# Walk-behind diesel tractor for small farms

## Who and why
- Growers with small fields and orchards, where a ride-on tractor can't turn.
- One machine tills, ploughs and pulls a small trailer.

## Must fit
- Our bought diesel: 6.3 kW at 3,600 rpm, 19 N m, 49 kg, with 12 V and rope start. Crank 155 mm above the feet; foot holes 272 x 95 mm; 25 mm keyed shaft, length to order; 162 mm spigot with four M8 on a 137 mm square.
- Existing tine sets: 32 mm hexagon.
- 5.00-12 tractor tyres.
- Drawbars with a 16 mm pin.

## Targets
- Tines at 70 to 100 rpm for hard ground and 120 to 170 rpm for loose soil, at full engine speed.
- On wheels, 6 km/h or less in the slowest forward gear.
- Reverse only while held, and never from a forward gear.
- 100 N or less at any lever that is held.
- Tines replace wheels without spanners.
- The operator can walk 300 mm to either side of the machine's centre line.
- Grips in work: one setting at 1,050 mm or lower, one at 1,150 mm or higher.
- Passes a 750 mm gap with the handle straight.
- 1,700 mm long or less when parked; 130 mm ground clearance.
- 180 kg or less without fuel and oil.

## Loads and surroundings
- Drawbar pull 1,250 N; 300 N pressed down on the handlebar.
- Mud, dust and rain. The drive must not slip when wet.

## Business
- 3,000 a year.
- Factory cost of 1,200 euros or less, engine included.

---

**What the ground and the tines ask**

At 3,600 rpm the tine speeds call for reductions of about 36 to 51 and 21 to 30 to 1. The wheels share the tines' axle, and here two targets collide. A tyre 554 mm across covers 1.74 m a turn, so 6 km/h is 57 rpm, below what the tines need. A third forward pair would settle it, but adds gears and shaft length, and its pinion would be too small for the main shaft. So I have two forward gears, set for the tines, and a throttle stop has to hold the walking pace.

Grip limits the pull. About 162 kg on the tyres at a friction of 0.8 gives 162 x 9.81 x 0.8 = 1,270 N. Tines can jam, so the gears must still take the engine's full torque.

**Engine ahead, gears over the axle**

A belt beside the engine is the cheap drive, but it stretches, and slips when wet. I bolt the engine straight to a closed gear case, its crankshaft pointing aft. The case stands over the axle, from 119 mm behind it to 135 mm ahead. Put ahead of the axle's own housing instead, it would push the engine 226 mm forward. The machine is 1,490 mm long with its bar lowered, so that would break the 1,700 mm limit.

**Getting 40 to 1 above the mud**

One bevel pair for all the reduction behind the change gears would need 11.3 to 1. With a 10-tooth pinion of module 4 that is a 113-tooth wheel, 452 mm across, which leaves about 50 mm under it. So there are two pairs round an upright shaft: 10 : 24 above and 10 : 47 below. The crown wheel is 188 mm across its pitch circle, and the 248 mm side cover is the lowest point.

The change gears have module 2.5 and shafts 80 mm apart. A sliding double gear meshes as 14 : 50 or 20 : 44, with neutral between. Overall that gives 40.3 and 24.8 to 1, or 89 and 145 rpm.

The lower pinion turns with 19 x 3.57 x 2.4 = 163 N m in low. I estimate 300 MPa at its tooth roots, and a third more if tines jam in reverse. Hence case-hardened 16MnCr5 and a 30 mm face. Picked shims set both bevel meshes and the axle's taper bearings.

There is no differential. One through axle saves its gears and housing, which serves the cost aim; the tyres scrub in turns. The axle's hexagon ends take the wheels' sleeves or the tines, each sleeve held by a 12 mm pin and a spring clip.

**A clutch that a hand can hold**

A single dry plate at 54 mm radius would need 41 / (2 x 0.3 x 0.054) = 1,270 N of spring to carry 41 N m, and an oil seal between it and the gears. Six lined discs in the gear oil have 12 faces. Four springs press them with 540 N, which at a friction just under 0.12 carries 41 N m, twice the engine's torque.

Lifting the pack 2 mm raises the springs to about 620 N. Through a 28 mm finger and a 114 mm arm that is 620 x 28 / 114 = 152 N in the cable. With the cable 29 mm and the hand 75 mm from the lever's pivot, the hand feels about 60 N.

**Reverse that lets go**

A double idler slides between a pinion on the main shaft and the low wheel, for 53.7 to 1. A spring throws it out when the lever is released. Held in, the spring pushes with 154 N: 154 x 30 / 23 = 200 N in the cable, and about 77 N at the hand.

A tongue on the reverse arm must enter a slot in a gate on the shift shaft. The slot faces it only in neutral; once in, the tongue holds the shift there.

**The handle**

The stem drops over a locating pin in one of three places, straight or 30 degrees to either side, and a bent lever clamps it. The bar is 788 mm behind the swivel, so it moves 788 x sin 30 = 394 mm sideways. Two toothed faces set its height in steps of 15 degrees. Its ends are 634 mm apart, about as wide as the tyres, so the 750 mm gap leaves room for the throttle lever.

With 300 N on the grips, the 40 mm square arm bears about 55 MPa at its pivot. The 22 x 2 mm handlebar bears about 105 MPa beside the arm with 150 N on each grip. The feet of the stem mount bear about 170 MPa with the stem swung, so the mount is S355.

**Processes for 3,000 a year**

- **Cases and covers:** sand-cast iron. Die-cast aluminium would be lighter, but 180 kg doesn't demand it and 3,000 a year would have to pay for the dies. Outside, the cases get at least 1.2 degrees of draft, and most machined faces 3 to 4 mm of stock.
- **Gears:** spur gears are hobbed, and the teeth that slide into mesh are pointed. The bevel wheels are forged with their teeth, then finish-milled.
- **Chassis and most of the handle:** laser-cut, bent and welded steel with bent tube, which needs no press tools of its own.
- **Rims and wheel discs:** drawn from DC01. They are round, and two wheels a machine double the number.

**Bought**

Engine, tyres, tubes, battery, lined discs, bearings, seals, shims, fender spacers, cables, throttle, stop switch and fasteners.

**Order of assembly**

1. Build the upright shaft into the final case. Fill the gear case, close it, and lower it over the upper bevel wheel.
2. Slide in the axle with its crown wheel; fit the side cover and seals.
3. Fit the clutch pack on the main shaft and its basket on the crankshaft, then join the engine.
4. Add carrier, stand and hitch, then stem mount, stem, bar and shift rod.
5. Finish with battery, fenders and wheels.

**Check against the brief**

- **Engine and hitch:** met, feet 272 x 95 mm, 162 mm spigot, 16 mm pin.
- **Tine speeds:** met, 89 and 145 rpm.
- **Walking pace:** missed at full throttle, 9.3 km/h in low. The operator must hold the engine to about 2,300 rpm. A throttle stop, turned in by hand when the wheels go on, must do this instead, at 2,000 rpm: even 575 mm tyres then do 2,000 / 40.3 x 1.81 x 0.06 = 5.4 km/h. Where it must hold the lever is to be found on the running engine. A third forward pair won't fit: 66 to 1 overall takes about 9 : 55 teeth, and a 9-tooth pinion is 22.5 mm across its pitch circle, on a 22 mm shaft.
- **Reverse:** the gate bars it from a forward gear. Release under load isn't shown: tooth friction, 0.1 x (844 + 1,448) = 229 N at full torque, can beat the spring's 154 N. It must be worked out with the slower reverse, then tested.
- **Lever force:** clutch met, 60 N plus cable friction. Reverse is open: its 77 N leaves 23 N for friction, which must be worked out for the cable's bends and tested.
- **Tine change:** met on our side, by pin and clip; the buyer must say if the tines' pin holes match ours, 125 mm from the middle. Tyres of 554 mm pass under the fender skirts with about 16 mm, those of 575 mm with about 5 mm.
- **Side step:** met, 394 mm at the middle grip height and 359 mm at the highest one listed below.
- **Grip height:** met, about 940, 1,100 and 1,250 mm, in coarse steps.
- **Width:** met, about 680 mm with the throttle lever swung out.
- **Length:** met, 1,440 mm, or 1,490 mm with the bar at its lowest.
- **Ground clearance:** met, 277 - 124 = 153 mm on unsquashed tyres.
- **Mass:** about 162 kg as the sum of the pieces, 18 kg under the limit before the changes below; to be weighed.
- **Drawbar pull:** the hitch cheeks bear about 21 MPa and the pin 52 MPa, of S235's 235; the welds are to be tested. The tyres' grip is in doubt: it takes a friction of 1,250 / (162 x 9.81) = 0.79, more than loose soil gives. Wheel weights must be worked out.
- **Handlebar load:** 55 MPa is under S235's 235, and 105 and 170 MPa are under S355's 355; the stem's welds and the toothed clamp are to be tested.
- **Wet drive:** the clutch has twice the torque it needs in oil; the seals are to be tested in mud.
- **Tyres:** met. Some 5.00-12 tyres reach 575 mm over the lugs. With the fenders straight on their bars, the skirts would touch any above about 556 mm, and such tyres need (575 - 556) / 2 = 9.5 mm more. So the fenders sit on 15 mm spacers, as raised side bars would hit the battery legs. The fender bolts have their heads underneath, about 5 mm from such a tyre; their ends would come within about 2 mm.
- **Cost:** not costed, so open; the pieces must be priced before release. The missing differential, sand castings and sheet weldments serve it.

Weak spots I accept, must watch or must put right:

- Nothing stops the forward drive when the operator lets go of the handle, and reverse reaches 7 km/h at full throttle. As built, the machine would not meet EN 709. A hold-to-run lever on the handlebar must let a spring shut off the engine's fuel when released, except while both forward gears and reverse are out, as rope and key can't be reached from the grips; how soon the tines stop is to be tested. Reverse must be geared down, to a pace settled with EN 709 and by walking backwards in a trial; its larger idler must sit further out in a wider case, and the lower pinion's higher load is to be worked out.
- In a sudden jam the clutch can pass 41 N m before it slips, twice what the gear sums use. At 300 x 41 / 19 = 650 MPa in low, and 860 in reverse, the lower pinion's strength must be worked out, then tested.
- The clutch's lifter bolts turn 4 mm from a cast boss. With 1.5 mm of lining wear and casting tolerance I expect under 1 mm. So the boss's front must be milled, which leaves 4 - 1.5 = 2.5 mm.
- The battery's 8 mm legs should sway at about 86 Hz, above the engine's 60 Hz. But its shake at twice its speed meets 86 Hz at 2,580 rpm, so the legs must be worked out for that. Measure this in the first run-up.
- The stem head's weld needs its stress worked out before release, and watching in the endurance run.
- The red starter lead passes 21 mm from the silencer, so I order it in cable rated for 105 C. It must also be clipped behind a heat shield, as a melted lead can start a fire. The lead's path, the shield's place and its mount are to be worked out together, and the lead's heat is to be measured.

The model that follows still has the fast reverse, a starter lead without its heat shield, no throttle stop for the wheels, no hold-to-run lever and an unmilled boss front. I won't release it until all five are put right.

design.py (build123d, millimetres) builds the pieces and their assembly, and ends with product, the parts list, where each made piece names the folder of its shop programs. Part 1 of 4:

FILE: design.py
"""Walk-behind diesel tiller: clutch, two forward gears and reverse, two bevel pairs, through axle."""
import math
import re
from functools import cache

from build123d import *

# Sizes count from the middle of the axle: x forward along the crankshaft, y to the left, z up.
TYRE_R, TILT = 277, 9  # parked nose down on the stand
X, Y, Z = Vector(1, 0, 0), Vector(0, 1, 0), Vector(0, 0, 1)
SIDES = (-1, 1)  # right, left
PITCH = {6: 1, 8: 1.25, 10: 1.5, 12: 1.75}
S235, S355, DC01, C45, IRON = "mild steel S235", "structural steel S355", "steel DC01", "steel C45", "cast iron"
GEAR_STEEL, AXLE_STEEL, ALUMINIUM = "case-hardening steel 16MnCr5", "alloy steel 42CrMo4", "aluminium 6061-T6"
GASKET, SHIM, TIGHT, END_FLOAT = 0.5, 0.5, 0.02, 0.3  # TIGHT comes off a seat that grips a bearing or a dowel
DRAFT, STOCK, DRAFTED_STOCK = 1.2, 3, 4  # castings: degrees, and stock on machined faces

# Gearing, 40.3 and 24.8 to 1 forward, 53.7 to 1 in reverse
MODULE, FACE, SHIFT, BACKLASH = 2.5, 11, 0.3, 0.2
LOW, HIGH, REVERSE = (14, 50), (20, 44), (18, 24)  # teeth: driver, driven
MAIN_Z, CENTRES, IDLER_CENTRES = 315, MODULE * sum(LOW) / 2, MODULE * sum(REVERSE) / 2
COUNTER_Z = MAIN_Z - CENTRES
IDLER_ANGLE = math.degrees(math.acos(IDLER_CENTRES / 2 / CENTRES))
IDLER_Y, IDLER_Z = IDLER_CENTRES * math.sin(math.radians(IDLER_ANGLE)), MAIN_Z - IDLER_CENTRES * math.cos(math.radians(IDLER_ANGLE))
TRAVEL = 12.5  # from neutral into a gear
LOW_X, HIGH_X, REVERSE_X = -93, -80.5, 1.2  # rear faces of the three meshes
POINT_LAND, POINT_DEEPER = 0.5, 1.5  # pointed tooth ends: the land, and how far under mid height it runs where a cutter has room
BEVEL_MODULE, BEVEL_ANGLE, BEVEL_SHIFT, BEVEL_PLAY = 4, 25, 0.4, 0.3  # cut teeth
BEVEL_ADDENDA = (5.1, 2.4)  # pinion, wheel; the pinion is topped to leave a land
UPPER_BEVEL, LOWER_BEVEL = (10, 24, 16), (10, 47, 30)  # pinion, wheel, face width
UPPER_GAP, LOWER_GAP = 180 / UPPER_BEVEL[0], 180 / LOWER_BEVEL[0] - 90  # angle of each pinion's first gap
MAIN_SPLINE, CLUTCH_SPLINE, WHEEL_SPLINE, AXLE_SPLINE = (1, 20), (1, 15), (1, 22), (1.5, 30)  # module, teeth
RUN_OUT, NECK_FLOOR, NECK_SLOPE, NECK_R = 11, 5, 0.45, 1.5  # the neck that a spline's hob runs out into
KEYS = {17: (5, 5, 3), 25: (8, 7, 4)}  # DIN 6885 by shaft: width, height, depth in the shaft
B6004, B6203, NUP205, B6305 = (20, 42, 12), (17, 40, 12), (25, 52, 15), (25, 62, 17)  # bore, outside, width
B32008, RELEASE, SEAL, IDLER_BUSH = (40, 68, 19), (20, 37, 10), (40, 62, 7), (18, 20, 20)
BEVEL_SHIM, AXLE_SHIM = (25.1, 35, SHIM), (58, 67.5, SHIM)  # picked to set the bevels and the taper bearings
COUNTER_SHIM = (30, 41.9, SHIM)  # picked, so that the rear cover takes the thrust of the countershaft's pinion
COVER_SEATS = ((MAIN_Z, B6203, END_FLOAT), (COUNTER_Z, B6004, SHIM))  # in the rear cover: height, bearing, room behind it

# Gear case with bell housing
REAR_X, BELL_X, BASE_Z, TOP_Z, RIGHT_Y, LEFT_Y = -119, 135, 158, 385, -76, 92
COVER_X, FLANGE_R = REAR_X - GASKET, 108
WEB_X, IDLER_SEAT_X, COUNTER_SEAT_X, REGISTER_D, BASE_HOLE = 24, 26, -54, 162, 106
COVER_BOLTS = [(-62, 173), (79, 173), (80, 235), (76, 336), (27, 370), (-27, 370), (-62, 305)]  # y, z
COVER_DOWELS = [(-63, 330), (80, 200)]
BASE_BOLTS = [(x, y) for x in (-56, 56) for y in (-52, 52)]
BELL_BOLTS = [(y, MAIN_Z + z) for y in (-68.5, 68.5) for z in (-68.5, 68.5)]
BELL_SEAT_X, BELL_SEAT_D, BELL_SEAT_R = 122, 63, 118.5  # scallops for the bolts' heads
MOUNT_BOLTS = [(x, y) for x in (-96, -57) for y in (-62, 62)]
POCKET_Y, POCKET_Z, POCKET_W = 46, (352, 373), 32  # recesses for the stem mount's nuts
PAD_Y, LEG_BOLTS, BAR_BOLT = 98, [(82, 358), (82, 338)], (93, 315)
FILLER, FILLER_D, FILLER_BOSS = (-40, 277), 20, 14  # y, z in the rear cover; oil up to its lower edge covers the lowest 13 mm of the clutch
WEB_DRAIN, PUNCH_HOLE = (174, 10), 8  # z and size of the drain of the change gears; the way to the reverse finger's pin
EAR_Y, EAR_T, EAR_X, EAR_Z = (RIGHT_Y - 9, LEFT_Y + 9), 10, (-95, 28), (195, 235)  # ears that hold the casting on the mill
GUSSET_HOLES = [(86, 176), (86, 198), (86, 220), (106, 216)]  # likewise
COVER_T, COVER_TAP, PTO_X, PTO_THREAD, PTO_RING, PTO_FLATS = 9, 12.5, -143, (24, 1.5), (24.2, 29, 2), (27, 12)

# Controls on the case: where each shaft leaves it, and its finger's length
CONTROL_D, FINGER_T, ARM_T = 14, 10, 5
SHIFT_AT, SHIFT_FINGER, SHIFT_ARM = (-22, -84, 351), 36, 70
REVERSE_AT, REVERSE_FINGER, REVERSE_ARM = (-30, 103, 268), 30, 23
CLUTCH_AT, CLUTCH_FINGER, CLUTCH_ARM = (53, 113.5, 343), 28, 114
SHIFT_SWING, REVERSE_SWING = math.degrees(math.asin(TRAVEL / SHIFT_FINGER)), math.degrees(math.asin(TRAVEL / 2 / REVERSE_FINGER))
DETENT_R, DETENT_D, GROOVE, SHIFT_BLOCK, BLOCK_HOLE = 28, 5, 12.4, (12, 18, 11.5), (8.1, 8.2)
DETENT_AT = Vector(SHIFT_AT) + X * DETENT_R
# Interlock: the reverse arm's tongue enters the slot of a gate on the shift shaft in neutral only, and then holds the shift there
GATE_AT, TONGUE_R, TONGUE_W, GATE_PLAY = (SHIFT_AT[0], 98, SHIFT_AT[2]), 44, 8, 0.8
GATE_SPAN = Vector(REVERSE_AT[0] - GATE_AT[0], REVERSE_AT[2] - GATE_AT[2])
GATE_REACH, GATE_SKEW = math.sqrt(GATE_SPAN.length ** 2 - TONGUE_R ** 2), math.degrees(math.asin(TONGUE_R / GATE_SPAN.length))
GATE_WAY = math.degrees(math.atan2(GATE_SPAN.Y, GATE_SPAN.X)) - GATE_SKEW  # in the side view, from the shift shaft to the tongue's tip
SHIFT_PINS, CONTROL_PINS, CLUTCH_PINS = ((-61, 90), (103.5, 0)), ((5, 0),), ((5, 0), (37, 0))  # cross pins: place along the shaft, direction
REVERSE_PIN_Y, SHIFT_PIN_WAY, REVERSE_PIN_WAY, GATE_PIN_WAY = 80, 90 - SHIFT_SWING, 180 - REVERSE_SWING, -GATE_WAY - SHIFT_SWING  # each pin faces its way in
BREATHER = (SHIFT_AT[0], SHIFT_PINS[0][0], TOP_Z)  # the shift finger's pin is driven through its hole
REVERSE_STOP, CLUTCH_STOP = (REVERSE_AT[0] - REVERSE_ARM, REVERSE_AT[1] + 7), (CLUTCH_AT[1] + 7, CLUTCH_AT[2] + CLUTCH_ARM)  # where the cables' sheaths end
CLUTCH_BOSS = (40, 21.5, 330, 357)  # the milled face that locates the clutch shaft: x, y, from and to z

# Clutch: 12 wet faces at 54 mm radius under 540 N carry 41 N m, twice the engine's torque
# Its lever draws 13.9 mm of cable: 8.1 for the lift, 3.5 for stretch at 155 N, the rest free play
PACK_X, LINED_T, STEEL_T, LINED_DISCS, LIFT = 86.5, 3, 1.5, 6, 2
PLATE_X = PACK_X + LINED_DISCS * (LINED_T + STEEL_T) - STEEL_T
PLATE_T, LIFTER_X, LIFTER_T, POCKET_X, POST_R, POSTS = 6, 69, 6, 106, 33, 4
DRUM_D, DISC_D, SCALLOP_D, SPRING_POCKET, POST_HOLE = 94, 120, 12, 17, 10.5
BASKET_X, BASKET_T, BASKET_R, BASKET_FINGERS, BASKET_W, BASKET_TIP = 128, 4, 61.5, 6, 40, (12, 12)  # tip: length, width
BASKET_BEND, BASKET_NOTCH = 8, 10  # radii of the fingers' middle line, and between their roots
CLUTCH_SPRING = {"wire": 2, "outer": 15.8, "active_coils": 6, "free_length": 44, "fitted_length": POCKET_X - LIFTER_X - LIFTER_T}

# Reverse idler: its spring throws it out with 155 to 77 N
IDLER_FLOOR, IDLER_OIL_X = REVERSE_X - TRAVEL + FACE - 6, -60
IDLER_SPRING = {"wire": 2.3, "outer": 25, "active_coils": 4, "free_length": 44, "fitted_length": IDLER_SEAT_X - IDLER_FLOOR - 1}

# Final drive
JOINT_Z, FLANGE_Z, DRUM_R, OPEN_Y, HUB_Y, BEARING_Y = BASE_Z - GASKET, 144, 107, 38, 70, 42
END_PAD_X, SIDE_REGISTER, NECK_Z, UPPER_SEAT_Z, LOWER_SEAT_Z = 112, 203, 186, 163, 100
SIDE_BOLT_R, SIDE_BOLTS = 112, 6
REGISTER_Z, OIL_WAY_X, OIL_WAY_D, NECK_RELIEF, CUP_SEAT_Y = 165, 46, 9, 53, BEARING_Y + B32008[2] + SHIM
END_BOLTS = [(y, z) for y in (-22, 22) for z in (86, 122)]
DRAIN, WEB_HOLES = (0, -42, -80), [(x, z) for x in (-82, 82) for z in (96, 130)]  # the holes hold the casting on the mill
HEX, AXLE_END, WHEEL_PIN_Y, WHEEL_PIN_HOLE = 32, 160, 125, 12.5  # tine and wheel hexagon, 32 across flats

# Wheels, rim 3.50B x 12: 89 between flanges 14 high, bead seats of 304 at 5 degrees
WHEEL_Y, DISC_Y, WHEEL_PCD, WHEEL_TURN, LUGS = 263, 298, 105, -6, 12
RIM_T, RIM_BEND, VALVE_Z, VALVE_HOLE = 2.5, 5, 14, 11.3
RIM = [(110, 1.25), (126.25, 1.25), (126.25, 24), (149.15, 27.5), (150.75, 45.75), (164.75, 45.75), (164.75, 52.5)]
TYRE_LINING, TUBE_T = [(170, 33), (186, 51), (210, 53), (232, 44), (242, 12)], 1.2
DISC_T, DISC_BEND = 3, 12
DISC = [(25, -1.5), (72, -1.5), (123.4, 8), (123.4, 27)]
SLEEVE_D, SLEEVE_Y, SLEEVE_HEX, HUB_FLANGE_T, WHEEL_CLIP = 48, 74, 90, 8, 49.8
DUST_CUP, DUST_CUP_T, DUST_CUP_BEND = [(SLEEVE_D / 2 + 0.1, 1), (48, 1), (48, 18)], 2, 6  # it turns round the hub of the case and covers the seal

# Chassis
CARRIER_Z, CARRIER_T, CARRIER_NOSE = MAIN_Z - 155, 5, 510
FEET = [(x, y) for x in (185, 280) for y in (-136, 136)]  # engine feet, 272 x 95
CROSS_TUBE = (CARRIER_NOSE + 12.5, -108, CARRIER_Z - 2.5)
BUMPER, BUMPER_ANGLE = [(12.5, -85, 0), (128, -85, 0), (128, 85, 0), (12.5, 85, 0)], 48
STAND_AT, STAND_LEAN, STAND_D, STAND_TOP, STAND_FOLD, PEG_DROP, FOOT_T = (452, 0, 121), 18, 30, 28, 90, 100, 4
STAND_WALL, PEG_D, HOOK_GROOVE = 2.5, 10, (8, 3.5)
STAND_LENGTH = (TYRE_R - STAND_AT[0] * math.sin(math.radians(TILT)) + STAND_AT[2] * math.cos(math.radians(TILT)) - FOOT_T) / math.cos(math.radians(STAND_LEAN - TILT))
HITCH_PIN, HITCH_CLIP, HITCH_Y, HITCH_T = (-272, 0, 208), 75, 39, 6
HITCH_ROD = [(0, 0, -86), (0, 0, 60), (-52, 0, 66)]
BAR_Z, BAR_T, BAR_W, REAR_BAR_X = 286, 8, 32, -235
FENDER_Y, FENDER_T, FENDER_BOLTS = (118, 310), 1.5, (142, 214, 286)
TRAY_Z, TRAY_T, BATTERY_X, BATTERY = 442, 3, -20, (100, 175, 175)
LEG_T = 8  # the tray's legs are stiff enough not to sway in time with the engine
BATTERY_TOP, HOOK, HOLD = TRAY_Z + TRAY_T + BATTERY[2], (45, 460), (-9, 108)

# Handle
MOUNT_Z, MOUNT_T, FLOOR_T, SWIVEL_X, POST_TOP = 469, 5, 4, -132, 566
SWIVEL, SWIVEL_R, SWIVEL_PIN = 30, 40, (0, (12, 14))  # the stem is lifted off a pin at this radius and set down straight or to either side
CLAMP, STEM_ANGLE, STEM_W, STEM_T = (-317, 0, 634), 28, 90, 3
HEAD_END = 180  # the head runs 90 into the stem, and is welded along that lap
ARM_ANGLE, ARM_LENGTH, ARM_BOX, ARM_WALL = 29.5, 339, 40, 2.5
BAR_D, BAR_BEND, LEVER_AT = 22, 45, 164
BAR_MID = Vector(CLAMP) + Vector(-ARM_LENGTH, 0, 0).rotate(Axis.Y, ARM_ANGLE)
BAR_HALF = [Vector(-920, 317, 826), Vector(-700, 263, 857), BAR_MID + Y * 45]
HANDLEBAR = [Vector(p.X, -p.Y, p.Z) for p in BAR_HALF] + BAR_HALF[::-1]
ROSETTE_TEETH, ROSETTE_D, ROSETTE_T, ROSETTE_TIP = 24, 50, 9, 0.8
ROSETTE, ROSETTE_BORE = (0, (ROSETTE_D, ROSETTE_T + ROSETTE_TIP)), (0, (12.5, ROSETTE_T - 1.5), (30, ROSETTE_T + ROSETTE_TIP))
SHIFT_KNOB, SWIVEL_KNOB = (25, 10, 13), (32, 12, 16)  # ball, thread, depth of its hole: it is screwed down on the rod's end
SWIVEL_ROD = [(0, 0, -116), (0, 0, 40), (-118, 0, 132)]
SHIFT_ROD, ROD_Y, GUIDE_X, GUIDE_BOLTS = [(0, 38, 0), (0, 0, 0), (-249, 0, 12), (-650, 0, 162)], -110, -178, [(-160, 436), (-138, 436)]
GUIDE_Z = SHIFT_AT[2] + SHIFT_ARM + (GUIDE_X - SHIFT_AT[0]) * SHIFT_ROD[2][2] / SHIFT_ROD[2][0]
LEVER_DROP, LEVER_W, NIPPLE, LEVER_SWING = 34, 12, (-3, -29), 29
WIRE_SLOT, SLOT_SAW, SLOT_AT = 2.5, 40, (12, -39)  # the cable is hooked in from the side and swings in a sawn slot
LEVER = [(-8, 9, 6), (8, 9, 6), (12, -4, 6), (31, -8, 3), (31, -17, 3), (9, -18, 4), (8, -36, 9), (-47, -37, 120), (-84, -45, 110), (-118, -64, 110),
         (-145, -91, 2.5), (-150, -86, 2.5), (-129, -59, 110), (-97, -34, 110), (-60, -21, 150), (-15, -13, 12)]
GRIP_D, GRIP_BORE, GRIP_L, GRIP_END, COLLAR_SCREW = 31, 21.4, 130, 5, (7, -18)

# Turned outlines: where each starts, then (diameter, where that ends)
MAIN_SHAFT = (-166, (16.97, -133), (17.01, COVER_X), (22, REVERSE_X), (17.01, WEB_X + B6203[2]), (16.97, 92.5))
MAIN_KEYS = [(-161, 20), (2.5, 20)]  # start, length: power take-off, reverse pinion
SLIDING_GEAR = (LOW_X - 1.3, (24, LOW_X), (41.5, LOW_X + FACE), (28, HIGH_X + 2 * TRAVEL), (55, HIGH_X + 2 * TRAVEL + FACE), (28, -20),
                (38, SHIFT_AT[0] + TRAVEL - GROOVE / 2), (28, SHIFT_AT[0] + TRAVEL + GROOVE / 2), (38, REVERSE_X - 0.2))
REVERSE_PINION = (REVERSE_X, (50, REVERSE_X + FACE), (30, WEB_X - 2), (24, WEB_X))
IDLER = (LOW_X - TRAVEL, (41.5, LOW_X - TRAVEL + FACE), (26, REVERSE_AT[0] - TRAVEL / 2 + GROOVE / 2), (40, -25), (26, REVERSE_X - TRAVEL), (65, REVERSE_X - TRAVEL + FACE))
IDLER_BORE = (IDLER[0], (IDLER_BUSH[1], IDLER_FLOOR), (27, IDLER[-1][1]))
IDLER_SHAFT = (-127, (15.95, COVER_X), (24, LOW_X - TRAVEL - 0.2), (17.97, IDLER_SEAT_X), (16.03, 38))
LOW_WHEEL = (COVER_X, (27, -118), (48, LOW_X), (128.5, LOW_X + FACE))
HIGH_WHEEL = (-94, (33, HIGH_X), (115, HIGH_X + FACE), (33, COUNTER_SEAT_X - NUP205[2]))
WHEEL_BORE = WHEEL_SPLINE[0] * (WHEEL_SPLINE[1] - 1.6)
LOW_BORE = (COVER_X, (WHEEL_BORE, HIGH_WHEEL[0]), (35, LOW_WHEEL[-1][1]))
HIGH_BORE = (HIGH_WHEEL[0], (WHEEL_BORE, HIGH_WHEEL[-1][1] - RUN_OUT), (24, HIGH_WHEEL[-1][1]))
COUNTERSHAFT = (COVER_X - B6004[2], (20.01, COVER_X), (23.98, HIGH_WHEEL[-1][1]), (25.01, COUNTER_SEAT_X + SHIM), (30, -44))
UPRIGHT = (-215, (23.98, -UPPER_SEAT_Z - B6305[2] - 0.3), (25.01, SHIM - LOWER_SEAT_Z), (32, -91))
AXLE = (-AXLE_END, (36.5, -HUB_Y - 2), (40.02, -BEARING_Y), (48, BEARING_Y), (40.02, HUB_Y + 2), (36.5, AXLE_END))
AXLE_EDGE, SPACER_EDGE = 1, 0.25  # a lead-in for the seals; a full land on the thin main spacer
BEVEL_HUB = (UPPER_SEAT_Z + B6305[2] + SHIM - COUNTER_Z, (36, -50), (40, -19.5))
BEVEL_BORE = (BEVEL_HUB[0], (24, BEVEL_HUB[0] + RUN_OUT), (WHEEL_BORE, BEVEL_HUB[-1][1]))
CROWN_HUB = (-BEARING_Y, (52, -40), (62, -8))
BEVEL_BACK, CROWN_BACK, CROWN_FLOOR = -32, -34, -21.5
CLUTCH_HUB = (LIFTER_X + LIFTER_T + LIFT, (32, 81), (DISC_D, PACK_X), (DRUM_D, PLATE_X - 1.5))
CLUTCH_HUB_BORE = (CLUTCH_HUB[0], (CLUTCH_SPLINE[0] * (CLUTCH_SPLINE[1] - 1.6), 93), (42, CLUTCH_HUB[-1][1]))
BASKET_HUB = (116, (42, BASKET_X), (37.9, 134))
SHIFT_SHAFT = (-91, (13.95, -76.8), (11, -74), (13.95, 90.6), (11, 93.4), (13.95, 110))
CONTROL_SHAFT = (0, (13.95, 18), (11, 20.8), (13.95, 35))
CLUTCH_SHAFT = (0, (13.95, 120), (11, 122.8), (13.95, 141.5))
PTO_CAP, PTO_CAP_BORE = (-174, (32, PTO_X - PTO_RING[2]), (21.5, PTO_X + 1), (24, PTO_X + 10)), (18, -169)
SIDE_COVER = (OPEN_Y + GASKET - 3, (SIDE_REGISTER - 0.1, OPEN_Y + GASKET), (248, 46), (88, HUB_Y))
SIDE_COVER_BORE = (SIDE_COVER[0], (B32008[1] - TIGHT, CUP_SEAT_Y), (SEAL[1], HUB_Y))
CLAMP_PIN = (-63, (12, ARM_WALL - ARM_BOX / 2), (19.9, 47))
# Plain rings: bore, outside, length
MAIN_SPACER = (17.1, 19.9, CLUTCH_HUB[0] - WEB_X - B6203[2])
UPRIGHT_SPACER = (25.2, 32, UPPER_SEAT_Z - LOWER_SEAT_Z - NUP205[2])
AXLE_SPACER = (48.3, 56, BEARING_Y - CROWN_HUB[-1][1])
CLUTCH_POST = (6.5, 10, PLATE_X - LIFTER_X - LIFTER_T)
SWIVEL_POST, SWIVEL_COLLAR, HITCH_COLLAR = (13, 20, POST_TOP - MOUNT_Z - FLOOR_T), (12.2, 24, 6), (16.2, 30, 6)
HUB_WASHER, END_WASHER = (6.6, 24, 4), (9, 32, 5)
FENDER_SPACER = (6.4, 12, 15)  # lifts the skirts clear of tyres 575 across


def polar(r, angle):
    return r * math.cos(math.radians(angle)), r * math.sin(math.radians(angle))


def circle_of(r, count, first=0):
    return [polar(r, first + 360 * k / count) for k in range(count)]


def outline(corners):
    """A face from corners (u, v), or (u, v, radius) where they are rounded."""
    with BuildSketch(mode=Mode.PRIVATE) as sketch:
        Polygon(*[c[:2] for c in corners], align=None)
        for u, v, radius in [c for c in corners if len(c) == 3 and c[2]]:
            fillet(sketch.vertices().sort_by_distance((u, v, 0))[0], radius)
    return sketch.face()


def rectangle(u0, u1, v0, v1, radius=0):
    return [(u0, v0, radius), (u1, v0, radius), (u1, v1, radius), (u0, v1, radius)]

def hull(*circles):
    """The outline that a band makes round circles (u, v, radius), given anticlockwise."""
    corners = []
    ways = [math.atan2(b[1] - a[1], b[0] - a[0]) - math.acos((a[2] - b[2]) / math.dist(a[:2], b[:2])) for a, b in zip(circles, circles[1:] + circles[:1])]
    for (u, v, r), start, end in zip(circles, ways[-1:] + ways, ways):
        turns = [start + (end - start) % math.tau * f for f in (0, 0.5, 1)]
        corners.append([(u + r * math.cos(t), v + r * math.sin(t)) for t in turns])
    arcs = [Edge.make_three_point_arc(*c) for c in corners]
    return Face(Wire(arcs + [Edge.make_line(a[2], b[0]) for a, b in zip(corners, corners[1:] + corners[:1])]))


def prism(axis, shape, start, end, taper=0):
    """An outline drawn in (y, z), (x, z) or (x, y), extruded along "X", "Y" or "Z"."""
    plane, way = {"X": (Plane.YZ, X), "Y": (Plane.XZ, Y), "Z": (Plane.XY, Z)}[axis]
    with BuildPart(mode=Mode.PRIVATE) as part:
        face = (plane * (shape if isinstance(shape, Face) else outline(shape))).translate(way * start)
        way = way if end > start else -way
        extrude(face if face.normal_at().dot(way) > 0 else -face, abs(end - start), dir=way, taper=taper)
    return part.part


def block(x0, x1, y0, y1, z0, z1, radius=0):
    with BuildPart(mode=Mode.PRIVATE) as part:
        add(prism("Z", rectangle(x0, x1, y0, y1), z0, z1))
        if radius:
            fillet(part.edges(), radius)
    return part.part

def drafted(corners, right, left):
    """A side outline that tapers both ways from the parting at y = 0."""
    with BuildPart(mode=Mode.PRIVATE) as part:
        for y in (right, left):
            add(prism("Y", corners, 0, y, DRAFT))
    return part.part


def rod(d, start, way, length, end_d=None):
    plane = Plane(start, z_dir=way)
    return Solid.make_cone(d / 2, end_d / 2, length, plane) if end_d else Solid.make_cylinder(d / 2, length, plane)


def tapped(d, mouth, way, depth, beyond=3):
    """A blind thread with its core hole, which runs on for some pitches."""
    return rod(d, mouth, way, depth).fuse(rod(round(d - PITCH[d] + 0.01, 1), mouth, way, depth + beyond * PITCH[d]))


def steps(sizes, bore=False, edge=0.5):
    """(radius, z) along a turned outline, its edges broken."""
    start, *runs = sizes
    sign, points = -1 if bore else 1, []
    for k, (d, end) in enumerate(runs):
        for z, inward, other in ((start, 1, k - 1), (end, -1, k + 1)):
            rise = sign * (d - runs[other][0]) / 2 if 0 <= other < len(runs) else 9
            broken = rise if rise < 2 * edge else edge
            points += [(d / 2 - sign * broken, z), (d / 2, z + inward * broken)][::inward] if broken > 0.2 else [(d / 2, z)]
        start = end
    return points


def revolved(section):
    with BuildPart(mode=Mode.PRIVATE) as part:
        revolve(Plane.XZ * (section if isinstance(section, Face) else outline(section)), Axis.Z)
    return part.part


def turned(sizes, bore=0, edge=0.5):
    """A round piece along z; bore is a diameter or an outline of its own."""
    ends = sizes[0], sizes[-1][1]
    inside = steps(bore if isinstance(bore, tuple) else (ends[0], (bore, ends[1])), True, edge) if bore else [(0, z) for z in ends]
    return revolved(steps(sizes, edge=edge) + inside[::-1])


def strip(points, t, radius=None):
    """The section of a sheet bent along a middle line; radius is that of the middle line."""
    radius, points = radius or 1.5 * t, [Vector(p) for p in points]
    normals = [Z.cross(b - a).normalized() for a, b in zip(points, points[1:])]
    sides = []
    for side in SIDES:
        half = side * t / 2
        corners = [(*tuple(p + (a + b) * (half / (1 + a.dot(b))))[:2], radius - math.copysign(1, a.cross(b).Z) * half) for p, a, b in zip(points[1:], normals, normals[1:])]
        sides += [tuple(points[0] + normals[0] * half)[:2], *corners, tuple(points[-1] + normals[-1] * half)[:2]][::side]
    return outline(sides)


def swept(points, d, radius, wall=0):
    """Rod or tube bent through points."""
    with BuildPart(mode=Mode.PRIVATE) as part:
        with BuildLine() as path:
            FilletPolyline(*points, radius=radius)
        with BuildSketch(Plane(points[0], z_dir=Vector(points[1]) - Vector(points[0]))):
            Circle(d / 2)
            if wall:
                Circle(d / 2 - wall, mode=Mode.SUBTRACT)
        sweep(path=path.wire())
    return part.part


def flank(module, teeth, r, shift=0, play=BACKLASH, angle=20):
    """Half the angle that an involute tooth spans at radius r."""
    a = math.radians(angle)
    b = math.acos(min(1, module * teeth / 2 * math.cos(a) / r))
    return math.degrees((math.pi / 2 + 2 * shift * math.tan(a) - play / module / 2) / teeth + math.tan(a) - a - math.tan(b) + b)


def tooth_gaps(module, teeth, start, end, first=0, shift=0, play=BACKLASH):
    root, tip = module * (teeth / 2 - 1.25 + shift), module * (teeth / 2 + 1.1 + shift)
    low = max(root, module * teeth / 2 * math.cos(math.radians(20)))
    point = lambda r, side: polar(r, side * (180 / teeth - flank(module, teeth, r, shift, play)))
    with BuildPart(mode=Mode.PRIVATE) as gap:
        with BuildSketch(Plane.XY.offset(start)):
            with BuildLine():
                for side in SIDES:
                    ThreePointArc(*[point(r, side) for r in (low, (low + tip) / 2, tip)])
                Polyline(point(low, -1), *[point(root, side) for side in SIDES if low > root], point(low, 1))
                Polyline(point(tip, -1), (tip + 1, 0), point(tip, 1))
            make_face()
        extrude(amount=end - start)
    return [Rot(0, 0, first + 360 * k / teeth) * gap.part for k in range(teeth)]


def neck_radius(module, teeth):
    return module * (teeth / 2 - 1.25) - 0.05


def spline_cuts(spline, start, end):
    """The gaps of a spline, and beyond its end the neck for the hob."""
    r, way = neck_radius(*spline), math.copysign(1, end - start)
    neck = revolved([(r + 3, end), (r, end, NECK_R), (r, end + way * NECK_FLOOR, NECK_R), (r + 3, end + way * (NECK_FLOOR + 3 / NECK_SLOPE))])
    return [neck, *tooth_gaps(*spline, *sorted((start, end + way * NECK_R)), play=0.1)]


def point_cut(teeth, shift, deeper):
    """Where the V that points the teeth begins in a gap, and half its width on their end."""
    r = MODULE * (teeth / 2 + shift) - deeper
    return r, r * math.sin(math.pi / teeth) - POINT_LAND / 2


def tooth_points(teeth, end, way, first, shift, deeper):
    """A V along each gap, on the end that slides into mesh; way is the sign of z that this end looks toward."""
    r, half = point_cut(teeth, shift, deeper)
    with BuildPart(mode=Mode.PRIVATE) as vee:
        with BuildSketch(Plane.YZ.offset(r)):
            Polygon((0, end), (half, end), (0, end - way * half), align=None)
        revolve(axis=Axis((r, 0, 0), Z), revolution_arc=180)
        add(prism("X", [(-half, end), (half, end), (0, end - way * half)], r, r + 3 * MODULE))
    return [Rot(0, 0, first + 360 * k / teeth) * vee.part for k in range(teeth)]


def spline_bore(module, teeth):
    """Bore and broached outline of a hub that slides on a hobbed spline."""
    radii = [module * (teeth / 2 + f) for f in (-1, 0, 1.15)]
    corners = [polar(r, 360 * (k + 0.5) / teeth + side * flank(module, teeth, r, play=-0.25)) for k in range(teeth) for side in SIDES for r in radii[::-side]]
    return module * (teeth - 1.6), corners


def keyseat(d, start, length):
    width, _, depth = KEYS[d]
    return prism("X", rectangle(-width / 2, width / 2, start, start + length, width / 2 - 0.001), d / 2 - depth, d)


def keyway(d, start, end):
    width, height, depth = KEYS[d]
    return block(0, d / 2 + height - depth + 0.3, -width / 2, width / 2, start, end)


def bevel_point(pair, wheel, height, inner=False):
    """(radius, z) at a height above the pitch cone, whose apex is the origin."""
    cone, distance = math.atan2(pair[wheel], pair[not wheel]), BEVEL_MODULE * math.hypot(*pair[:2]) / 2
    scale = 1 - inner * pair[2] / distance
    return scale * (distance * math.sin(cone) + height * math.cos(cone)), scale * (height * math.sin(cone) - distance * math.cos(cone))


def bevel_tips(pair, wheel):
    return [bevel_point(pair, wheel, BEVEL_ADDENDA[wheel], inner) for inner in (False, True)]


def bevel_section(pair, wheel, scale, stock=0):
    """Flank, root and flank of one gap: involutes of the back cone, radial under its base circle."""
    teeth, shift, cone = pair[wheel], BEVEL_SHIFT * (1 - 2 * wheel), math.atan2(pair[wheel], pair[not wheel])
    pitch, middle = BEVEL_MODULE * teeth / 2 / math.cos(cone), Vector(math.sin(cone), 0, -math.cos(cone))
    distance = BEVEL_MODULE * math.hypot(*pair[:2]) / 2
    root, tip = BEVEL_MODULE * (shift - 1.25) + stock, BEVEL_MODULE * (shift + 1.1)
    points = []
    for height in [root + (tip - root) * k / 10 for k in range(11)]:
        r, z = bevel_point(pair, wheel, height)
        tooth = flank(BEVEL_MODULE, 2 * pitch / BEVEL_MODULE, pitch + height, shift, BEVEL_PLAY - 4 * stock, BEVEL_ANGLE) / math.cos(cone)
        point = Vector(*polar(r, 180 / teeth - tooth), z)
        points.append(point * (scale * distance / point.dot(middle)))
    side = Edge.make_spline(points)
    return Wire([side, Edge.make_line(points[0], side.mirror(Plane.XZ) @ 0), side.mirror(Plane.XZ)])


def bevel_gaps(pair, wheel, first, stock=0):
    sections = [bevel_section(pair, wheel, scale, stock) for scale in (0.55, 1.15)]
    gap = Solid.make_loft([Wire([*s.edges(), *Wire.make_polygon([s @ 1, (s @ 0 + s @ 1) * 0.6 - (s @ 0.5) * 0.2, s @ 0], False).edges()]) for s in sections], ruled=True)
    return [Rot(0, 0, first + 360 * k / pair[wheel]) * gap for k in range(pair[wheel])]


# ---------------------------------------------------------------- cases

def rear_opening():
    return hull((0, COUNTER_Z, 66.5), (IDLER_Y, IDLER_Z, 35), (0, MAIN_Z, 38))


@cache
def gear_case_outside():
    rear, base, bell = REAR_X - DRAFTED_STOCK, BASE_Z - DRAFTED_STOCK, BELL_X + DRAFTED_STOCK
    with BuildPart(mode=Mode.PRIVATE) as case:
        add(drafted([(rear, base), (75, base, 6), (75, 272, 10), (31, 272, 6), (31, TOP_Z + STOCK, 14), (rear, TOP_Z + STOCK)], RIGHT_Y, LEFT_Y))
        add(rod(142, (15, 0, MAIN_Z), X, 108, 173))
        with BuildPart():  # engine flange
            add(drafted(rectangle(119, bell, 200, 430), -110, 110))
            add(rod(2 * FLANGE_R, (100, 0, MAIN_Z), X, 50), mode=Mode.INTERSECT)
        add(drafted([(70, 164), (96, 164, 6), (122, 210), (122, 245), (70, 245)], -4, 4))  # gusset under the bell
        add(drafted(rectangle(68, 112, 298, 373, 6), -PAD_Y - STOCK, PAD_Y + STOCK))
        add(prism("Y", rectangle(60, 76, 334, 352), 60, PAD_Y - 1, DRAFT))  # web from pad to clutch boss
        for (x, y, z), d in ((SHIFT_AT, 28), (GATE_AT, 28), (REVERSE_AT, 28), (CLUTCH_AT, 28), (DETENT_AT, 22)):
            add(rod(d + abs(y) / 20, (x, 0, z), Y * y, abs(y) + STOCK, d))
        for ear in [rectangle(x - 11, x + 11, 168, 168 + EAR_T, 2) for x in EAR_X] + [rectangle(-108, EAR_T - 108, z - 11, z + 11, 2) for z in EAR_Z]:
            add([prism("Y", ear, y - math.copysign(14, y), y + math.copysign(9, y), DRAFT) for y in EAR_Y])
        for x, y in MOUNT_BOLTS:
            pocket = rectangle(x - POCKET_W / 2, x + POCKET_W / 2, POCKET_Z[0], POCKET_Z[1] - 2.5, 6)
            add(prism("Y", pocket, math.copysign(POCKET_Y, y), math.copysign(LEFT_Y + 1, y), -DRAFT), mode=Mode.SUBTRACT)
    return case.part


@cache
def gear_case_room():  # the oil room with its three mouths
    with BuildPart(mode=Mode.PRIVATE) as room:
        add(drafted([(-101, 166, 6), (-66, 166, 4), (-66, 262, 3), (COUNTER_SEAT_X + 2, 262, 3), (COUNTER_SEAT_X + 2, 188, 4), (67, 188, 6), (67, 264, 4),
                     (WEB_X, 264, 4), (WEB_X, 346), (-101, 346, 6)], RIGHT_Y + 6, LEFT_Y - 6))
        add(drafted(rectangle(-37, WEB_X, 320, TOP_Z - 6, 3), RIGHT_Y + 8, LEFT_Y - 6))
        add(drafted(rectangle(-101, -20, 330, TOP_Z - 6, 6), 6 - POCKET_Y, POCKET_Y - 6))
        add(prism("X", rear_opening(), REAR_X - 40, -95))
        add(rod(BASE_HOLE - 6, (0, 0, BASE_Z - 35), Z, 70))
        add(rod(134, (39, 0, MAIN_Z), X, 82, 156))
        add(rod(156, (121, 0, MAIN_Z), X, 55))
        add(rod(66, (-66, 0, COUNTER_Z), X, 68 + COUNTER_SEAT_X), mode=Mode.SUBTRACT)
        add(block(36, 64, CLUTCH_BOSS[1] - 2, 80, *CLUTCH_BOSS[2:]), mode=Mode.SUBTRACT)  # bearing of the clutch shaft
        add(block(-35, 19, RIGHT_Y, RIGHT_Y + 8, 338, 350), mode=Mode.SUBTRACT)  # of the shift shaft
    return room.part


def make_gear_case():
    with BuildPart() as case:
        add(gear_case_outside())
        add(gear_case_room(), mode=Mode.SUBTRACT)
        add(block(REAR_X, BELL_X, -120, 120, BASE_Z, 430), mode=Mode.INTERSECT)
        add([block(REAR_X, -34, -100, 100, TOP_Z, 400), rod(24, BREATHER, Z, 9), rod(12, BREATHER, -Z, 10)], mode=Mode.SUBTRACT)
        add([block(68, 112, *sorted((side * PAD_Y, side * 105)), 290, 380) for side in SIDES], mode=Mode.SUBTRACT)
        for x, y in MOUNT_BOLTS:  # seats of the nuts
            add(prism("Y", rectangle(x - POCKET_W / 2, x + POCKET_W / 2, POCKET_Z[1] - 12, POCKET_Z[1], 5.999), math.copysign(POCKET_Y + 4, y), math.copysign(100, y)),
                mode=Mode.SUBTRACT)
            add(rod(9, (x, y, TOP_Z), -Z, 16), mode=Mode.SUBTRACT)
        add([rod(9, (x, y, 165), Z, 16) for x in EAR_X for y in EAR_Y] + [rod(9, (-110, y, z), X, 16) for z in EAR_Z for y in EAR_Y], mode=Mode.SUBTRACT)
        add([rod(9, (x, -5, z), Y, 10) for x, z in GUSSET_HOLES], mode=Mode.SUBTRACT)
        # bearing seats
        add([rod(B6203[1], (WEB_X - 5, 0, MAIN_Z), X, 5 + B6203[2]), rod(34, (WEB_X, 0, MAIN_Z), X, 16)], mode=Mode.SUBTRACT)
        add([rod(NUP205[1] - TIGHT, (-70, 0, COUNTER_Z), X, 70 + COUNTER_SEAT_X), rod(46, (-70, 0, COUNTER_Z), X, 21)], mode=Mode.SUBTRACT)
        add([rod(28, (IDLER_SEAT_X, IDLER_Y, IDLER_Z), -X, 7), rod(16, (WEB_X, IDLER_Y, IDLER_Z), X, 17)], mode=Mode.SUBTRACT)
        add([rod(BASE_HOLE, (0, 0, BASE_Z), Z, 35), rod(REGISTER_D, (BELL_X, 0, MAIN_Z), -X, 5)], mode=Mode.SUBTRACT)
        add([rod(WEB_DRAIN[1], (-70, 0, WEB_DRAIN[0]), X, 21), rod(PUNCH_HOLE, (REAR_X, REVERSE_PIN_Y, REVERSE_AT[2]), X, 22)], mode=Mode.SUBTRACT)
        for (x, y, z), depth in ((SHIFT_AT, 22), (GATE_AT, 22), (REVERSE_AT, 22), (CLUTCH_AT, 95)):  # with a lead-in for the O-ring
            add([rod(34, (x, y, z), Y * y, STOCK + 1), rod(CONTROL_D, (x, y, z), Y * -y, depth), rod(CONTROL_D + 1.5, (x, y, z), Y * -y, 2.6, CONTROL_D - 1.5)], mode=Mode.SUBTRACT)
        add(block(CLUTCH_BOSS[0], 70, 10, *CLUTCH_BOSS[1:]), mode=Mode.SUBTRACT)
        add([rod(30, DETENT_AT, -Y, STOCK + 1), rod(10, DETENT_AT, Y, 22)], mode=Mode.SUBTRACT)
        add([tapped(8, (REAR_X, y, z), X, COVER_TAP, 1.5) for y, z in COVER_BOLTS], mode=Mode.SUBTRACT)  # they stop short of the oil room
        add([rod(8 - TIGHT, (REAR_X, y, z), X, 10) for y, z in COVER_DOWELS], mode=Mode.SUBTRACT)
        add([tapped(10, (x, y, BASE_Z), Z, 19) for x, y in BASE_BOLTS] + [rod(9, (BELL_X, y, z), -X, 17) for y, z in BELL_BOLTS], mode=Mode.SUBTRACT)
        add([rod(BELL_SEAT_D, (BELL_SEAT_X, y, MAIN_Z + z), -X, 6) for y, z in circle_of(BELL_SEAT_R, 4, 45)], mode=Mode.SUBTRACT)
        add([tapped(8, (x, side * PAD_Y, z), Y * -side, 14) for x, z in (*LEG_BOLTS, BAR_BOLT) for side in SIDES], mode=Mode.SUBTRACT)
    return case.part


def cover_outline():
    return rectangle(RIGHT_Y, LEFT_Y, BASE_Z, TOP_Z, 10)


def rear_cover_casting(stock=0):
    with BuildPart(mode=Mode.PRIVATE) as cover:
        add(prism("Z", cover_outline(), 0, COVER_T + 1, 2))
        if stock:
            add(prism("Z", cover_outline(), 0, -stock, 2))
        for y, z, d, top in ((0, MAIN_Z, 52, 18), (0, COUNTER_Z, 54, 19), (IDLER_Y, IDLER_Z, 28, 15), (*FILLER, 32, FILLER_BOSS + stock), (0, MAIN_Z, 38, COVER_X - PTO_X + stock)):
            add(rod(d + top / 5, (y, z, 1), Z, top - 1, d))
        fillet([edge for wire in cover.faces().filter_by(Plane.XY).sort_by(SortBy.AREA)[-2].inner_wires() for edge in wire.edges()], 3)
    return cover.part


def make_rear_cover():
    """Its z points to the rear, so its x runs to the right."""
    with BuildPart() as cover:
        add(mirror(rear_cover_casting(), Plane.YZ, mode=Mode.PRIVATE))
        for z, (_, d, width), room in COVER_SEATS:  # H7, so that the cover slides on
            add([rod(d, (0, z, 0), Z, width + room), rod(d - 8, (0, z, 0), Z, width + 1)], mode=Mode.SUBTRACT)
        add([rod(PTO_THREAD[0], (0, MAIN_Z, 0), Z, 30), rod(16, (-IDLER_Y, IDLER_Z, 0), Z, 9), rod(FILLER_D, (-FILLER[0], FILLER[1], 0), Z, 30)], mode=Mode.SUBTRACT)
        add([rod(d, (-y, z, start), Z, 12) for y, z in COVER_BOLTS for d, start in ((9, 0), (20, COVER_T))], mode=Mode.SUBTRACT)
        add([rod(8.05, (-y, z, 0), Z, 12) for y, z in COVER_DOWELS], mode=Mode.SUBTRACT)
    return cover.part


def make_pto_cap():
    with BuildPart() as cap:
        add(turned(PTO_CAP))
        add(rod(PTO_CAP_BORE[0], (0, 0, PTO_CAP_BORE[1]), Z, 40), mode=Mode.SUBTRACT)
        with Locations(*[(0, side * (PTO_FLATS[0] / 2 + 5), PTO_CAP[0]) for side in SIDES]):  # spanner flats
            Box(40, 10, 2 * PTO_FLATS[1], mode=Mode.SUBTRACT)
    return cap.part


@cache
def final_case_outside():
    end, top = END_PAD_X + STOCK, JOINT_Z + STOCK
    with BuildPart(mode=Mode.PRIVATE) as case:
        add(rod(2 * DRUM_R + 2, (0, 0, 0), -Y, OPEN_Y, 2 * DRUM_R))
        fillet(case.edges().group_by(Axis.Y)[0], 12)
        add(rod(2 * DRUM_R + 2, (0, 0, 0), Y, OPEN_Y + STOCK, 2 * DRUM_R))
        for x, z in circle_of(SIDE_BOLT_R, SIDE_BOLTS):
            add([rod(25, (x, 0, z), Y, OPEN_Y + STOCK, 23), rod(25, (x, 0, z), -Y, 8, 22)])
        add([rod(94, (0, -30, 0), -Y, HUB_Y + STOCK - 30, 86), rod(28, (DRAIN[0], -30, DRAIN[2]), -Y, STOCK - 30 - DRAIN[1], 25)])
        add([rod(72, (0, 0, 85), Z, 65), rod(OIL_WAY_D + 13, (OIL_WAY_X, 0, 80), Z, 70)])
        for d, z in ((80, NECK_Z + STOCK), (BASE_HOLE + 2 * STOCK, REGISTER_Z)):  # neck and register
            add(rod(d, (0, 0, 150), Z, 50) & drafted(rectangle(-60, 60, 140, z), -60, 60))
        add(drafted(rectangle(-72, 72, FLANGE_Z - STOCK, top, 4), -66, 66))
        add(drafted([(-end, 68, 4), (-96, 68, 4), (-96, 146, 6), (96, 146, 6), (96, 68, 4), (end, 68, 4), (end, top, 4), (-end, top, 4)], -36, 36))
        add(drafted(rectangle(-100, 100, 20, 150), -4, 4))
    return case.part


@cache
def final_case_room():
    with BuildPart(mode=Mode.PRIVATE) as room:
        add(rod(198, (0, OPEN_Y + STOCK, 0), -Y, 2 * OPEN_Y - STOCK, 194))
        fillet(room.edges().group_by(Axis.Y)[0], 6)
        add([rod(198, (0, OPEN_Y + STOCK, 0), Y, 25, 194), rod(58, (0, 0, 0), -Y, HUB_Y + 30, 53), rod(46, (0, 0, 80), Z, NECK_Z - 50)])
    return room.part


def make_final_case():
    with BuildPart() as case:
        add(final_case_outside())
        add(final_case_room(), mode=Mode.SUBTRACT)
        add([block(-130, 130, -80, 80, JOINT_Z, 166) - rod(BASE_HOLE - 0.1, (0, 0, 150), Z, 20), rod(90, (0, 0, NECK_Z), Z, 9)], mode=Mode.SUBTRACT)
        add([block(*sorted((side * END_PAD_X, side * 120)), -40, 40, 60, 165) for side in SIDES], mode=Mode.SUBTRACT)
        add([block(-80, 80, *sorted((side * 40, side * 70)), FLANGE_Z - 8, FLANGE_Z) for side in SIDES], mode=Mode.SUBTRACT)
        add([rod(260, (0, OPEN_Y, 0), Y, 9), rod(SIDE_REGISTER, (0, OPEN_Y, 0), -Y, 4), rod(100, (0, -HUB_Y, 0), -Y, 9)], mode=Mode.SUBTRACT)
        add([rod(B32008[1] - TIGHT, (0, -30, 0), -Y, CUP_SEAT_Y - 30), rod(SEAL[1], (0, -30, 0), -Y, 50)], mode=Mode.SUBTRACT)
        # the roller bearing's own ribs locate its outer ring, which slides into an H7 seat under a relieved bore
        add([rod(NUP205[1], (0, 0, 88), Z, 100), rod(NECK_RELIEF, (0, 0, LOWER_SEAT_Z + NUP205[2] + 2), Z, 60), rod(OIL_WAY_D, (OIL_WAY_X, 0, 82), Z, 90)], mode=Mode.SUBTRACT)
        add([rod(B6305[1], (0, 0, UPPER_SEAT_Z), Z, 30), rod(65, (0, 0, UPPER_SEAT_Z + B6305[2]), Z, 2.2)], mode=Mode.SUBTRACT)
        add([rod(30, DRAIN, -Y, 9), rod(12, DRAIN, Y, 14)], mode=Mode.SUBTRACT)
        add([tapped(8, (x, OPEN_Y, z), -Y, 15) for x, z in circle_of(SIDE_BOLT_R, SIDE_BOLTS)], mode=Mode.SUBTRACT)
        add([rod(11, (x, y, JOINT_Z), -Z, 15) for x, y in BASE_BOLTS] + [rod(9, (x, -5, z), Y, 10) for x, z in WEB_HOLES], mode=Mode.SUBTRACT)
        add([rod(10, (side * END_PAD_X, y, z), X * -side, 18) for y, z in END_BOLTS for side in SIDES], mode=Mode.SUBTRACT)
    return case.part

def make_side_cover():
    with BuildPart() as cover:
        add(turned(SIDE_COVER, SIDE_COVER_BORE))
        with Locations(*circle_of(SIDE_BOLT_R, SIDE_BOLTS)):
            Hole(4.5)
    return cover.part


def make_plate(shape, t, holes=()):
    """A flat piece on z = 0, with holes (x, y, diameter)."""
    with BuildPart() as plate:
        add(prism("Z", shape, 0, t))
        for x, y, d in holes:
            with Locations((x, y)):
                Hole(d / 2)
    return plate.part


def disc(d):
    return Face(Wire.make_circle(d / 2))


def make_rear_gasket():
    with BuildPart() as gasket:
        add(make_plate(cover_outline(), GASKET, [(y, z, 9) for y, z in COVER_BOLTS + COVER_DOWELS]))
        add(prism("Z", rear_opening(), 0, GASKET), mode=Mode.SUBTRACT)
    return gasket.part


def make_base_gasket():
    return make_plate(rectangle(-70, 70, -66, 66, 8), GASKET, [(0, 0, BASE_HOLE + 1), *[(x, y, 11) for x, y in BASE_BOLTS]])


def make_side_gasket():
    return make_plate(disc(248), GASKET, [(0, 0, SIDE_REGISTER + 1), *[(x, y, 9) for x, y in circle_of(SIDE_BOLT_R, SIDE_BOLTS)]])

def make_bell_gasket():
    return make_plate(disc(2 * FLANGE_R), GASKET, [(0, 0, REGISTER_D + 1), *[(y, z - MAIN_Z, 9) for y, z in BELL_BOLTS]])


# ---------------------------------------------------------------- shafts and gears

def make_main_shaft():
    with BuildPart() as shaft:
        add(turned(MAIN_SHAFT))
        add(tooth_gaps(*MAIN_SPLINE, COVER_X, REVERSE_X, play=0.1), mode=Mode.SUBTRACT)
        add(spline_cuts(CLUTCH_SPLINE, MAIN_SHAFT[-1][1], CLUTCH_HUB[0]), mode=Mode.SUBTRACT)
        add([keyseat(17, *key) for key in MAIN_KEYS] + [tapped(6, (0, 0, MAIN_SHAFT[-1][1]), -Z, 16)], mode=Mode.SUBTRACT)
    return shaft.part


# Teeth that slide into mesh: number, the end that enters, the way it looks, angle of the first gap, profile shift, how deep they are pointed
SLIDING_TEETH = [(LOW[0], LOW_X + FACE, 1, 180 / LOW[0], SHIFT, 0), (HIGH[0], HIGH_X + 2 * TRAVEL, -1, 180 / HIGH[0], 0, 0)]
LOW_TEETH, HIGH_TEETH = (LOW[1], LOW_X, -1, 0, -SHIFT, POINT_DEEPER), (HIGH[1], HIGH_X + FACE, 1, 0, 0, POINT_DEEPER)
REVERSE_TEETH = (REVERSE[0], REVERSE_X, -1, IDLER_ANGLE, 0, POINT_DEEPER)
IDLER_TEETH = [(LOW[0], IDLER[0] + FACE, 1, 2 * IDLER_ANGLE * sum(LOW) / LOW[0] + 180 / LOW[0], SHIFT, 0),
               (REVERSE[1], IDLER[-1][1], 1, IDLER_ANGLE + 180 / REVERSE[1], 0, POINT_DEEPER)]


def spur_gear(sizes, bore, rings, hole):
    """A turned blank with rings of pointed teeth, less the spline, keyway or oil hole in its hub."""
    with BuildPart() as gear:
        add(turned(sizes, bore))
        add(hole, mode=Mode.SUBTRACT)
        for teeth, end, way, first, shift, deeper in rings:
            add(tooth_gaps(MODULE, teeth, *sorted((end, end - way * FACE)), first, shift), mode=Mode.SUBTRACT)
            add(tooth_points(teeth, end, way, first, shift, deeper), mode=Mode.SUBTRACT)
    return gear.part


def splined_gear(sizes, spline, rings, stepped=None):
    bore, corners = spline_bore(*spline)
    return spur_gear(sizes, stepped or bore, rings, prism("Z", corners, sizes[0], sizes[-1][1]))


def make_sliding_gear():
    return splined_gear(SLIDING_GEAR, MAIN_SPLINE, SLIDING_TEETH)


def make_low_wheel():
    return splined_gear(LOW_WHEEL, WHEEL_SPLINE, [LOW_TEETH], LOW_BORE)


def make_high_wheel():
    return splined_gear(HIGH_WHEEL, WHEEL_SPLINE, [HIGH_TEETH], HIGH_BORE)


def make_reverse_pinion():
    return spur_gear(REVERSE_PINION, 17, [REVERSE_TEETH], keyway(17, REVERSE_X, WEB_X))


def make_idler():
    return spur_gear(IDLER, IDLER_BORE, IDLER_TEETH, rod(4, (-15, 0, IDLER_OIL_X), X, 30))


def make_idler_shaft():
    return turned(IDLER_SHAFT)


def pinion_blank(pair):
    outer, inner = bevel_tips(pair, False)
    return revolved([(0, outer[1]), outer, inner, (0, inner[1])])


def bevel_pinion(pair, first):
    with BuildPart(mode=Mode.PRIVATE) as pinion:
        add(pinion_blank(pair))
        add(bevel_gaps(pair, False, first), mode=Mode.SUBTRACT)
    return pinion.part


def bevel_rim(pair, back, floor, first, stock=0):
    outer, inner = bevel_tips(pair, True)
    with BuildPart(mode=Mode.PRIVATE) as rim:
        add(revolved([(0, back), (outer[0] + (outer[1] - back) / 10, back), outer, inner, (inner[0] - (inner[1] - floor) / 2, floor), (0, floor)]))
        add(bevel_gaps(pair, True, first, stock), mode=Mode.SUBTRACT)
    return rim.part


def bevel_wheel_rim(stock=0):
    return bevel_rim(UPPER_BEVEL, BEVEL_BACK, BEVEL_HUB[-1][1], 0, stock)


def crown_rim(stock=0):
    return bevel_rim(LOWER_BEVEL, CROWN_BACK, CROWN_FLOOR, 90, stock) + rod(66, (0, 0, CROWN_FLOOR), Z, CROWN_HUB[-1][1] - CROWN_FLOOR, 63)


def make_countershaft():
    with BuildPart() as shaft:
        add([turned(COUNTERSHAFT), bevel_pinion(UPPER_BEVEL, UPPER_GAP)])
        add(spline_cuts(WHEEL_SPLINE, COVER_X, HIGH_BORE[1][1]), mode=Mode.SUBTRACT)
    return shaft.part


def make_upright_shaft():
    with BuildPart() as shaft:
        add([turned(UPRIGHT), bevel_pinion(LOWER_BEVEL, LOWER_GAP)])
        add([*spline_cuts(WHEEL_SPLINE, UPRIGHT[0], UPRIGHT[1][1] - RUN_OUT), tapped(8, (0, 0, UPRIGHT[0]), Z, 19)], mode=Mode.SUBTRACT)
    return shaft.part


def make_bevel_wheel():
    with BuildPart() as wheel:
        add([turned(BEVEL_HUB, BEVEL_BORE), bevel_wheel_rim() - rod(WHEEL_BORE, (0, 0, -60), Z, 60)])
        add(prism("Z", spline_bore(*WHEEL_SPLINE)[1], -60, 0), mode=Mode.SUBTRACT)
    return wheel.part


def make_crown_wheel():
    bore, spline = spline_bore(*AXLE_SPLINE)
    with BuildPart() as wheel:
        add([turned(CROWN_HUB, bore), crown_rim() - rod(bore + 2, (0, 0, -60), Z, 60)])
        add(prism("Z", spline, -60, 0), mode=Mode.SUBTRACT)
    return wheel.part


def hexagon(across):
    return circle_of(across / math.sqrt(3), 6, 30)


def make_axle():
    with BuildPart() as axle:
        add(turned(AXLE, edge=AXLE_EDGE))
        add(tooth_gaps(*AXLE_SPLINE, -BEARING_Y, BEARING_Y, play=0.1), mode=Mode.SUBTRACT)
        for side in SIDES:
            add(rod(40, (0, 0, side * SLEEVE_Y), Z * side, 90) - prism("Z", hexagon(HEX), -200, 200), mode=Mode.SUBTRACT)
            add(rod(WHEEL_PIN_HOLE, (-20, 0, side * WHEEL_PIN_Y), X, 40), mode=Mode.SUBTRACT)
    return axle.part


def make_ring(bore, outside, length, edge=0.5):
    return turned((0, (outside, length)), bore, edge)


def make_tube(bore, outside, length):
    return make_plate(disc(outside), length, [(0, 0, bore)])


def make_spring(spring):
    return make_tube(spring["outer"] - 2 * spring["wire"], spring["outer"], spring["fitted_length"])


# ---------------------------------------------------------------- clutch

def make_clutch_hub():
    with BuildPart() as hub:
        add(turned(CLUTCH_HUB, CLUTCH_HUB_BORE))
        add(prism("Z", spline_bore(*CLUTCH_SPLINE)[1], CLUTCH_HUB[0], PLATE_X), mode=Mode.SUBTRACT)
        add([rod(SCALLOP_D, (x, y, PACK_X), Z, 30) for x, y in circle_of(DRUM_D / 2, POSTS, 45)], mode=Mode.SUBTRACT)
        add([rod(d, (x, y, top), -Z, 30) for x, y in circle_of(POST_R, POSTS) for d, top in ((SPRING_POCKET, POCKET_X), (POST_HOLE, PLATE_X))], mode=Mode.SUBTRACT)
    return hub.part


def make_steel_disc():
    with BuildPart() as plate:
        with BuildSketch():
            Circle(DISC_D / 2 - 1)
            Circle(DRUM_D / 2 + 0.5, mode=Mode.SUBTRACT)
            with Locations(*circle_of(DRUM_D / 2, POSTS, 45)):
                Circle(SCALLOP_D / 2 - 0.25)
        extrude(amount=STEEL_T)
    return plate.part


def make_lined_disc():
    with BuildPart() as plate:
        with BuildSketch():
            Circle(DISC_D / 2)
            with PolarLocations(63, BASKET_FINGERS, 180 / BASKET_FINGERS):
                Rectangle(11, 26.3)
            Circle(DRUM_D / 2 + 1, mode=Mode.SUBTRACT)
        extrude(amount=LINED_T)
    return plate.part


def make_pressure_plate():
    return make_plate(disc(DISC_D), PLATE_T, [(0, 0, 46), *[(x, y, 6.6) for x, y in circle_of(POST_R, POSTS)]])


def make_lifter():
    return make_plate(disc(84), LIFTER_T, [(0, 0, 23), *[(x, y, 6) for x, y in circle_of(POST_R, POSTS)]])
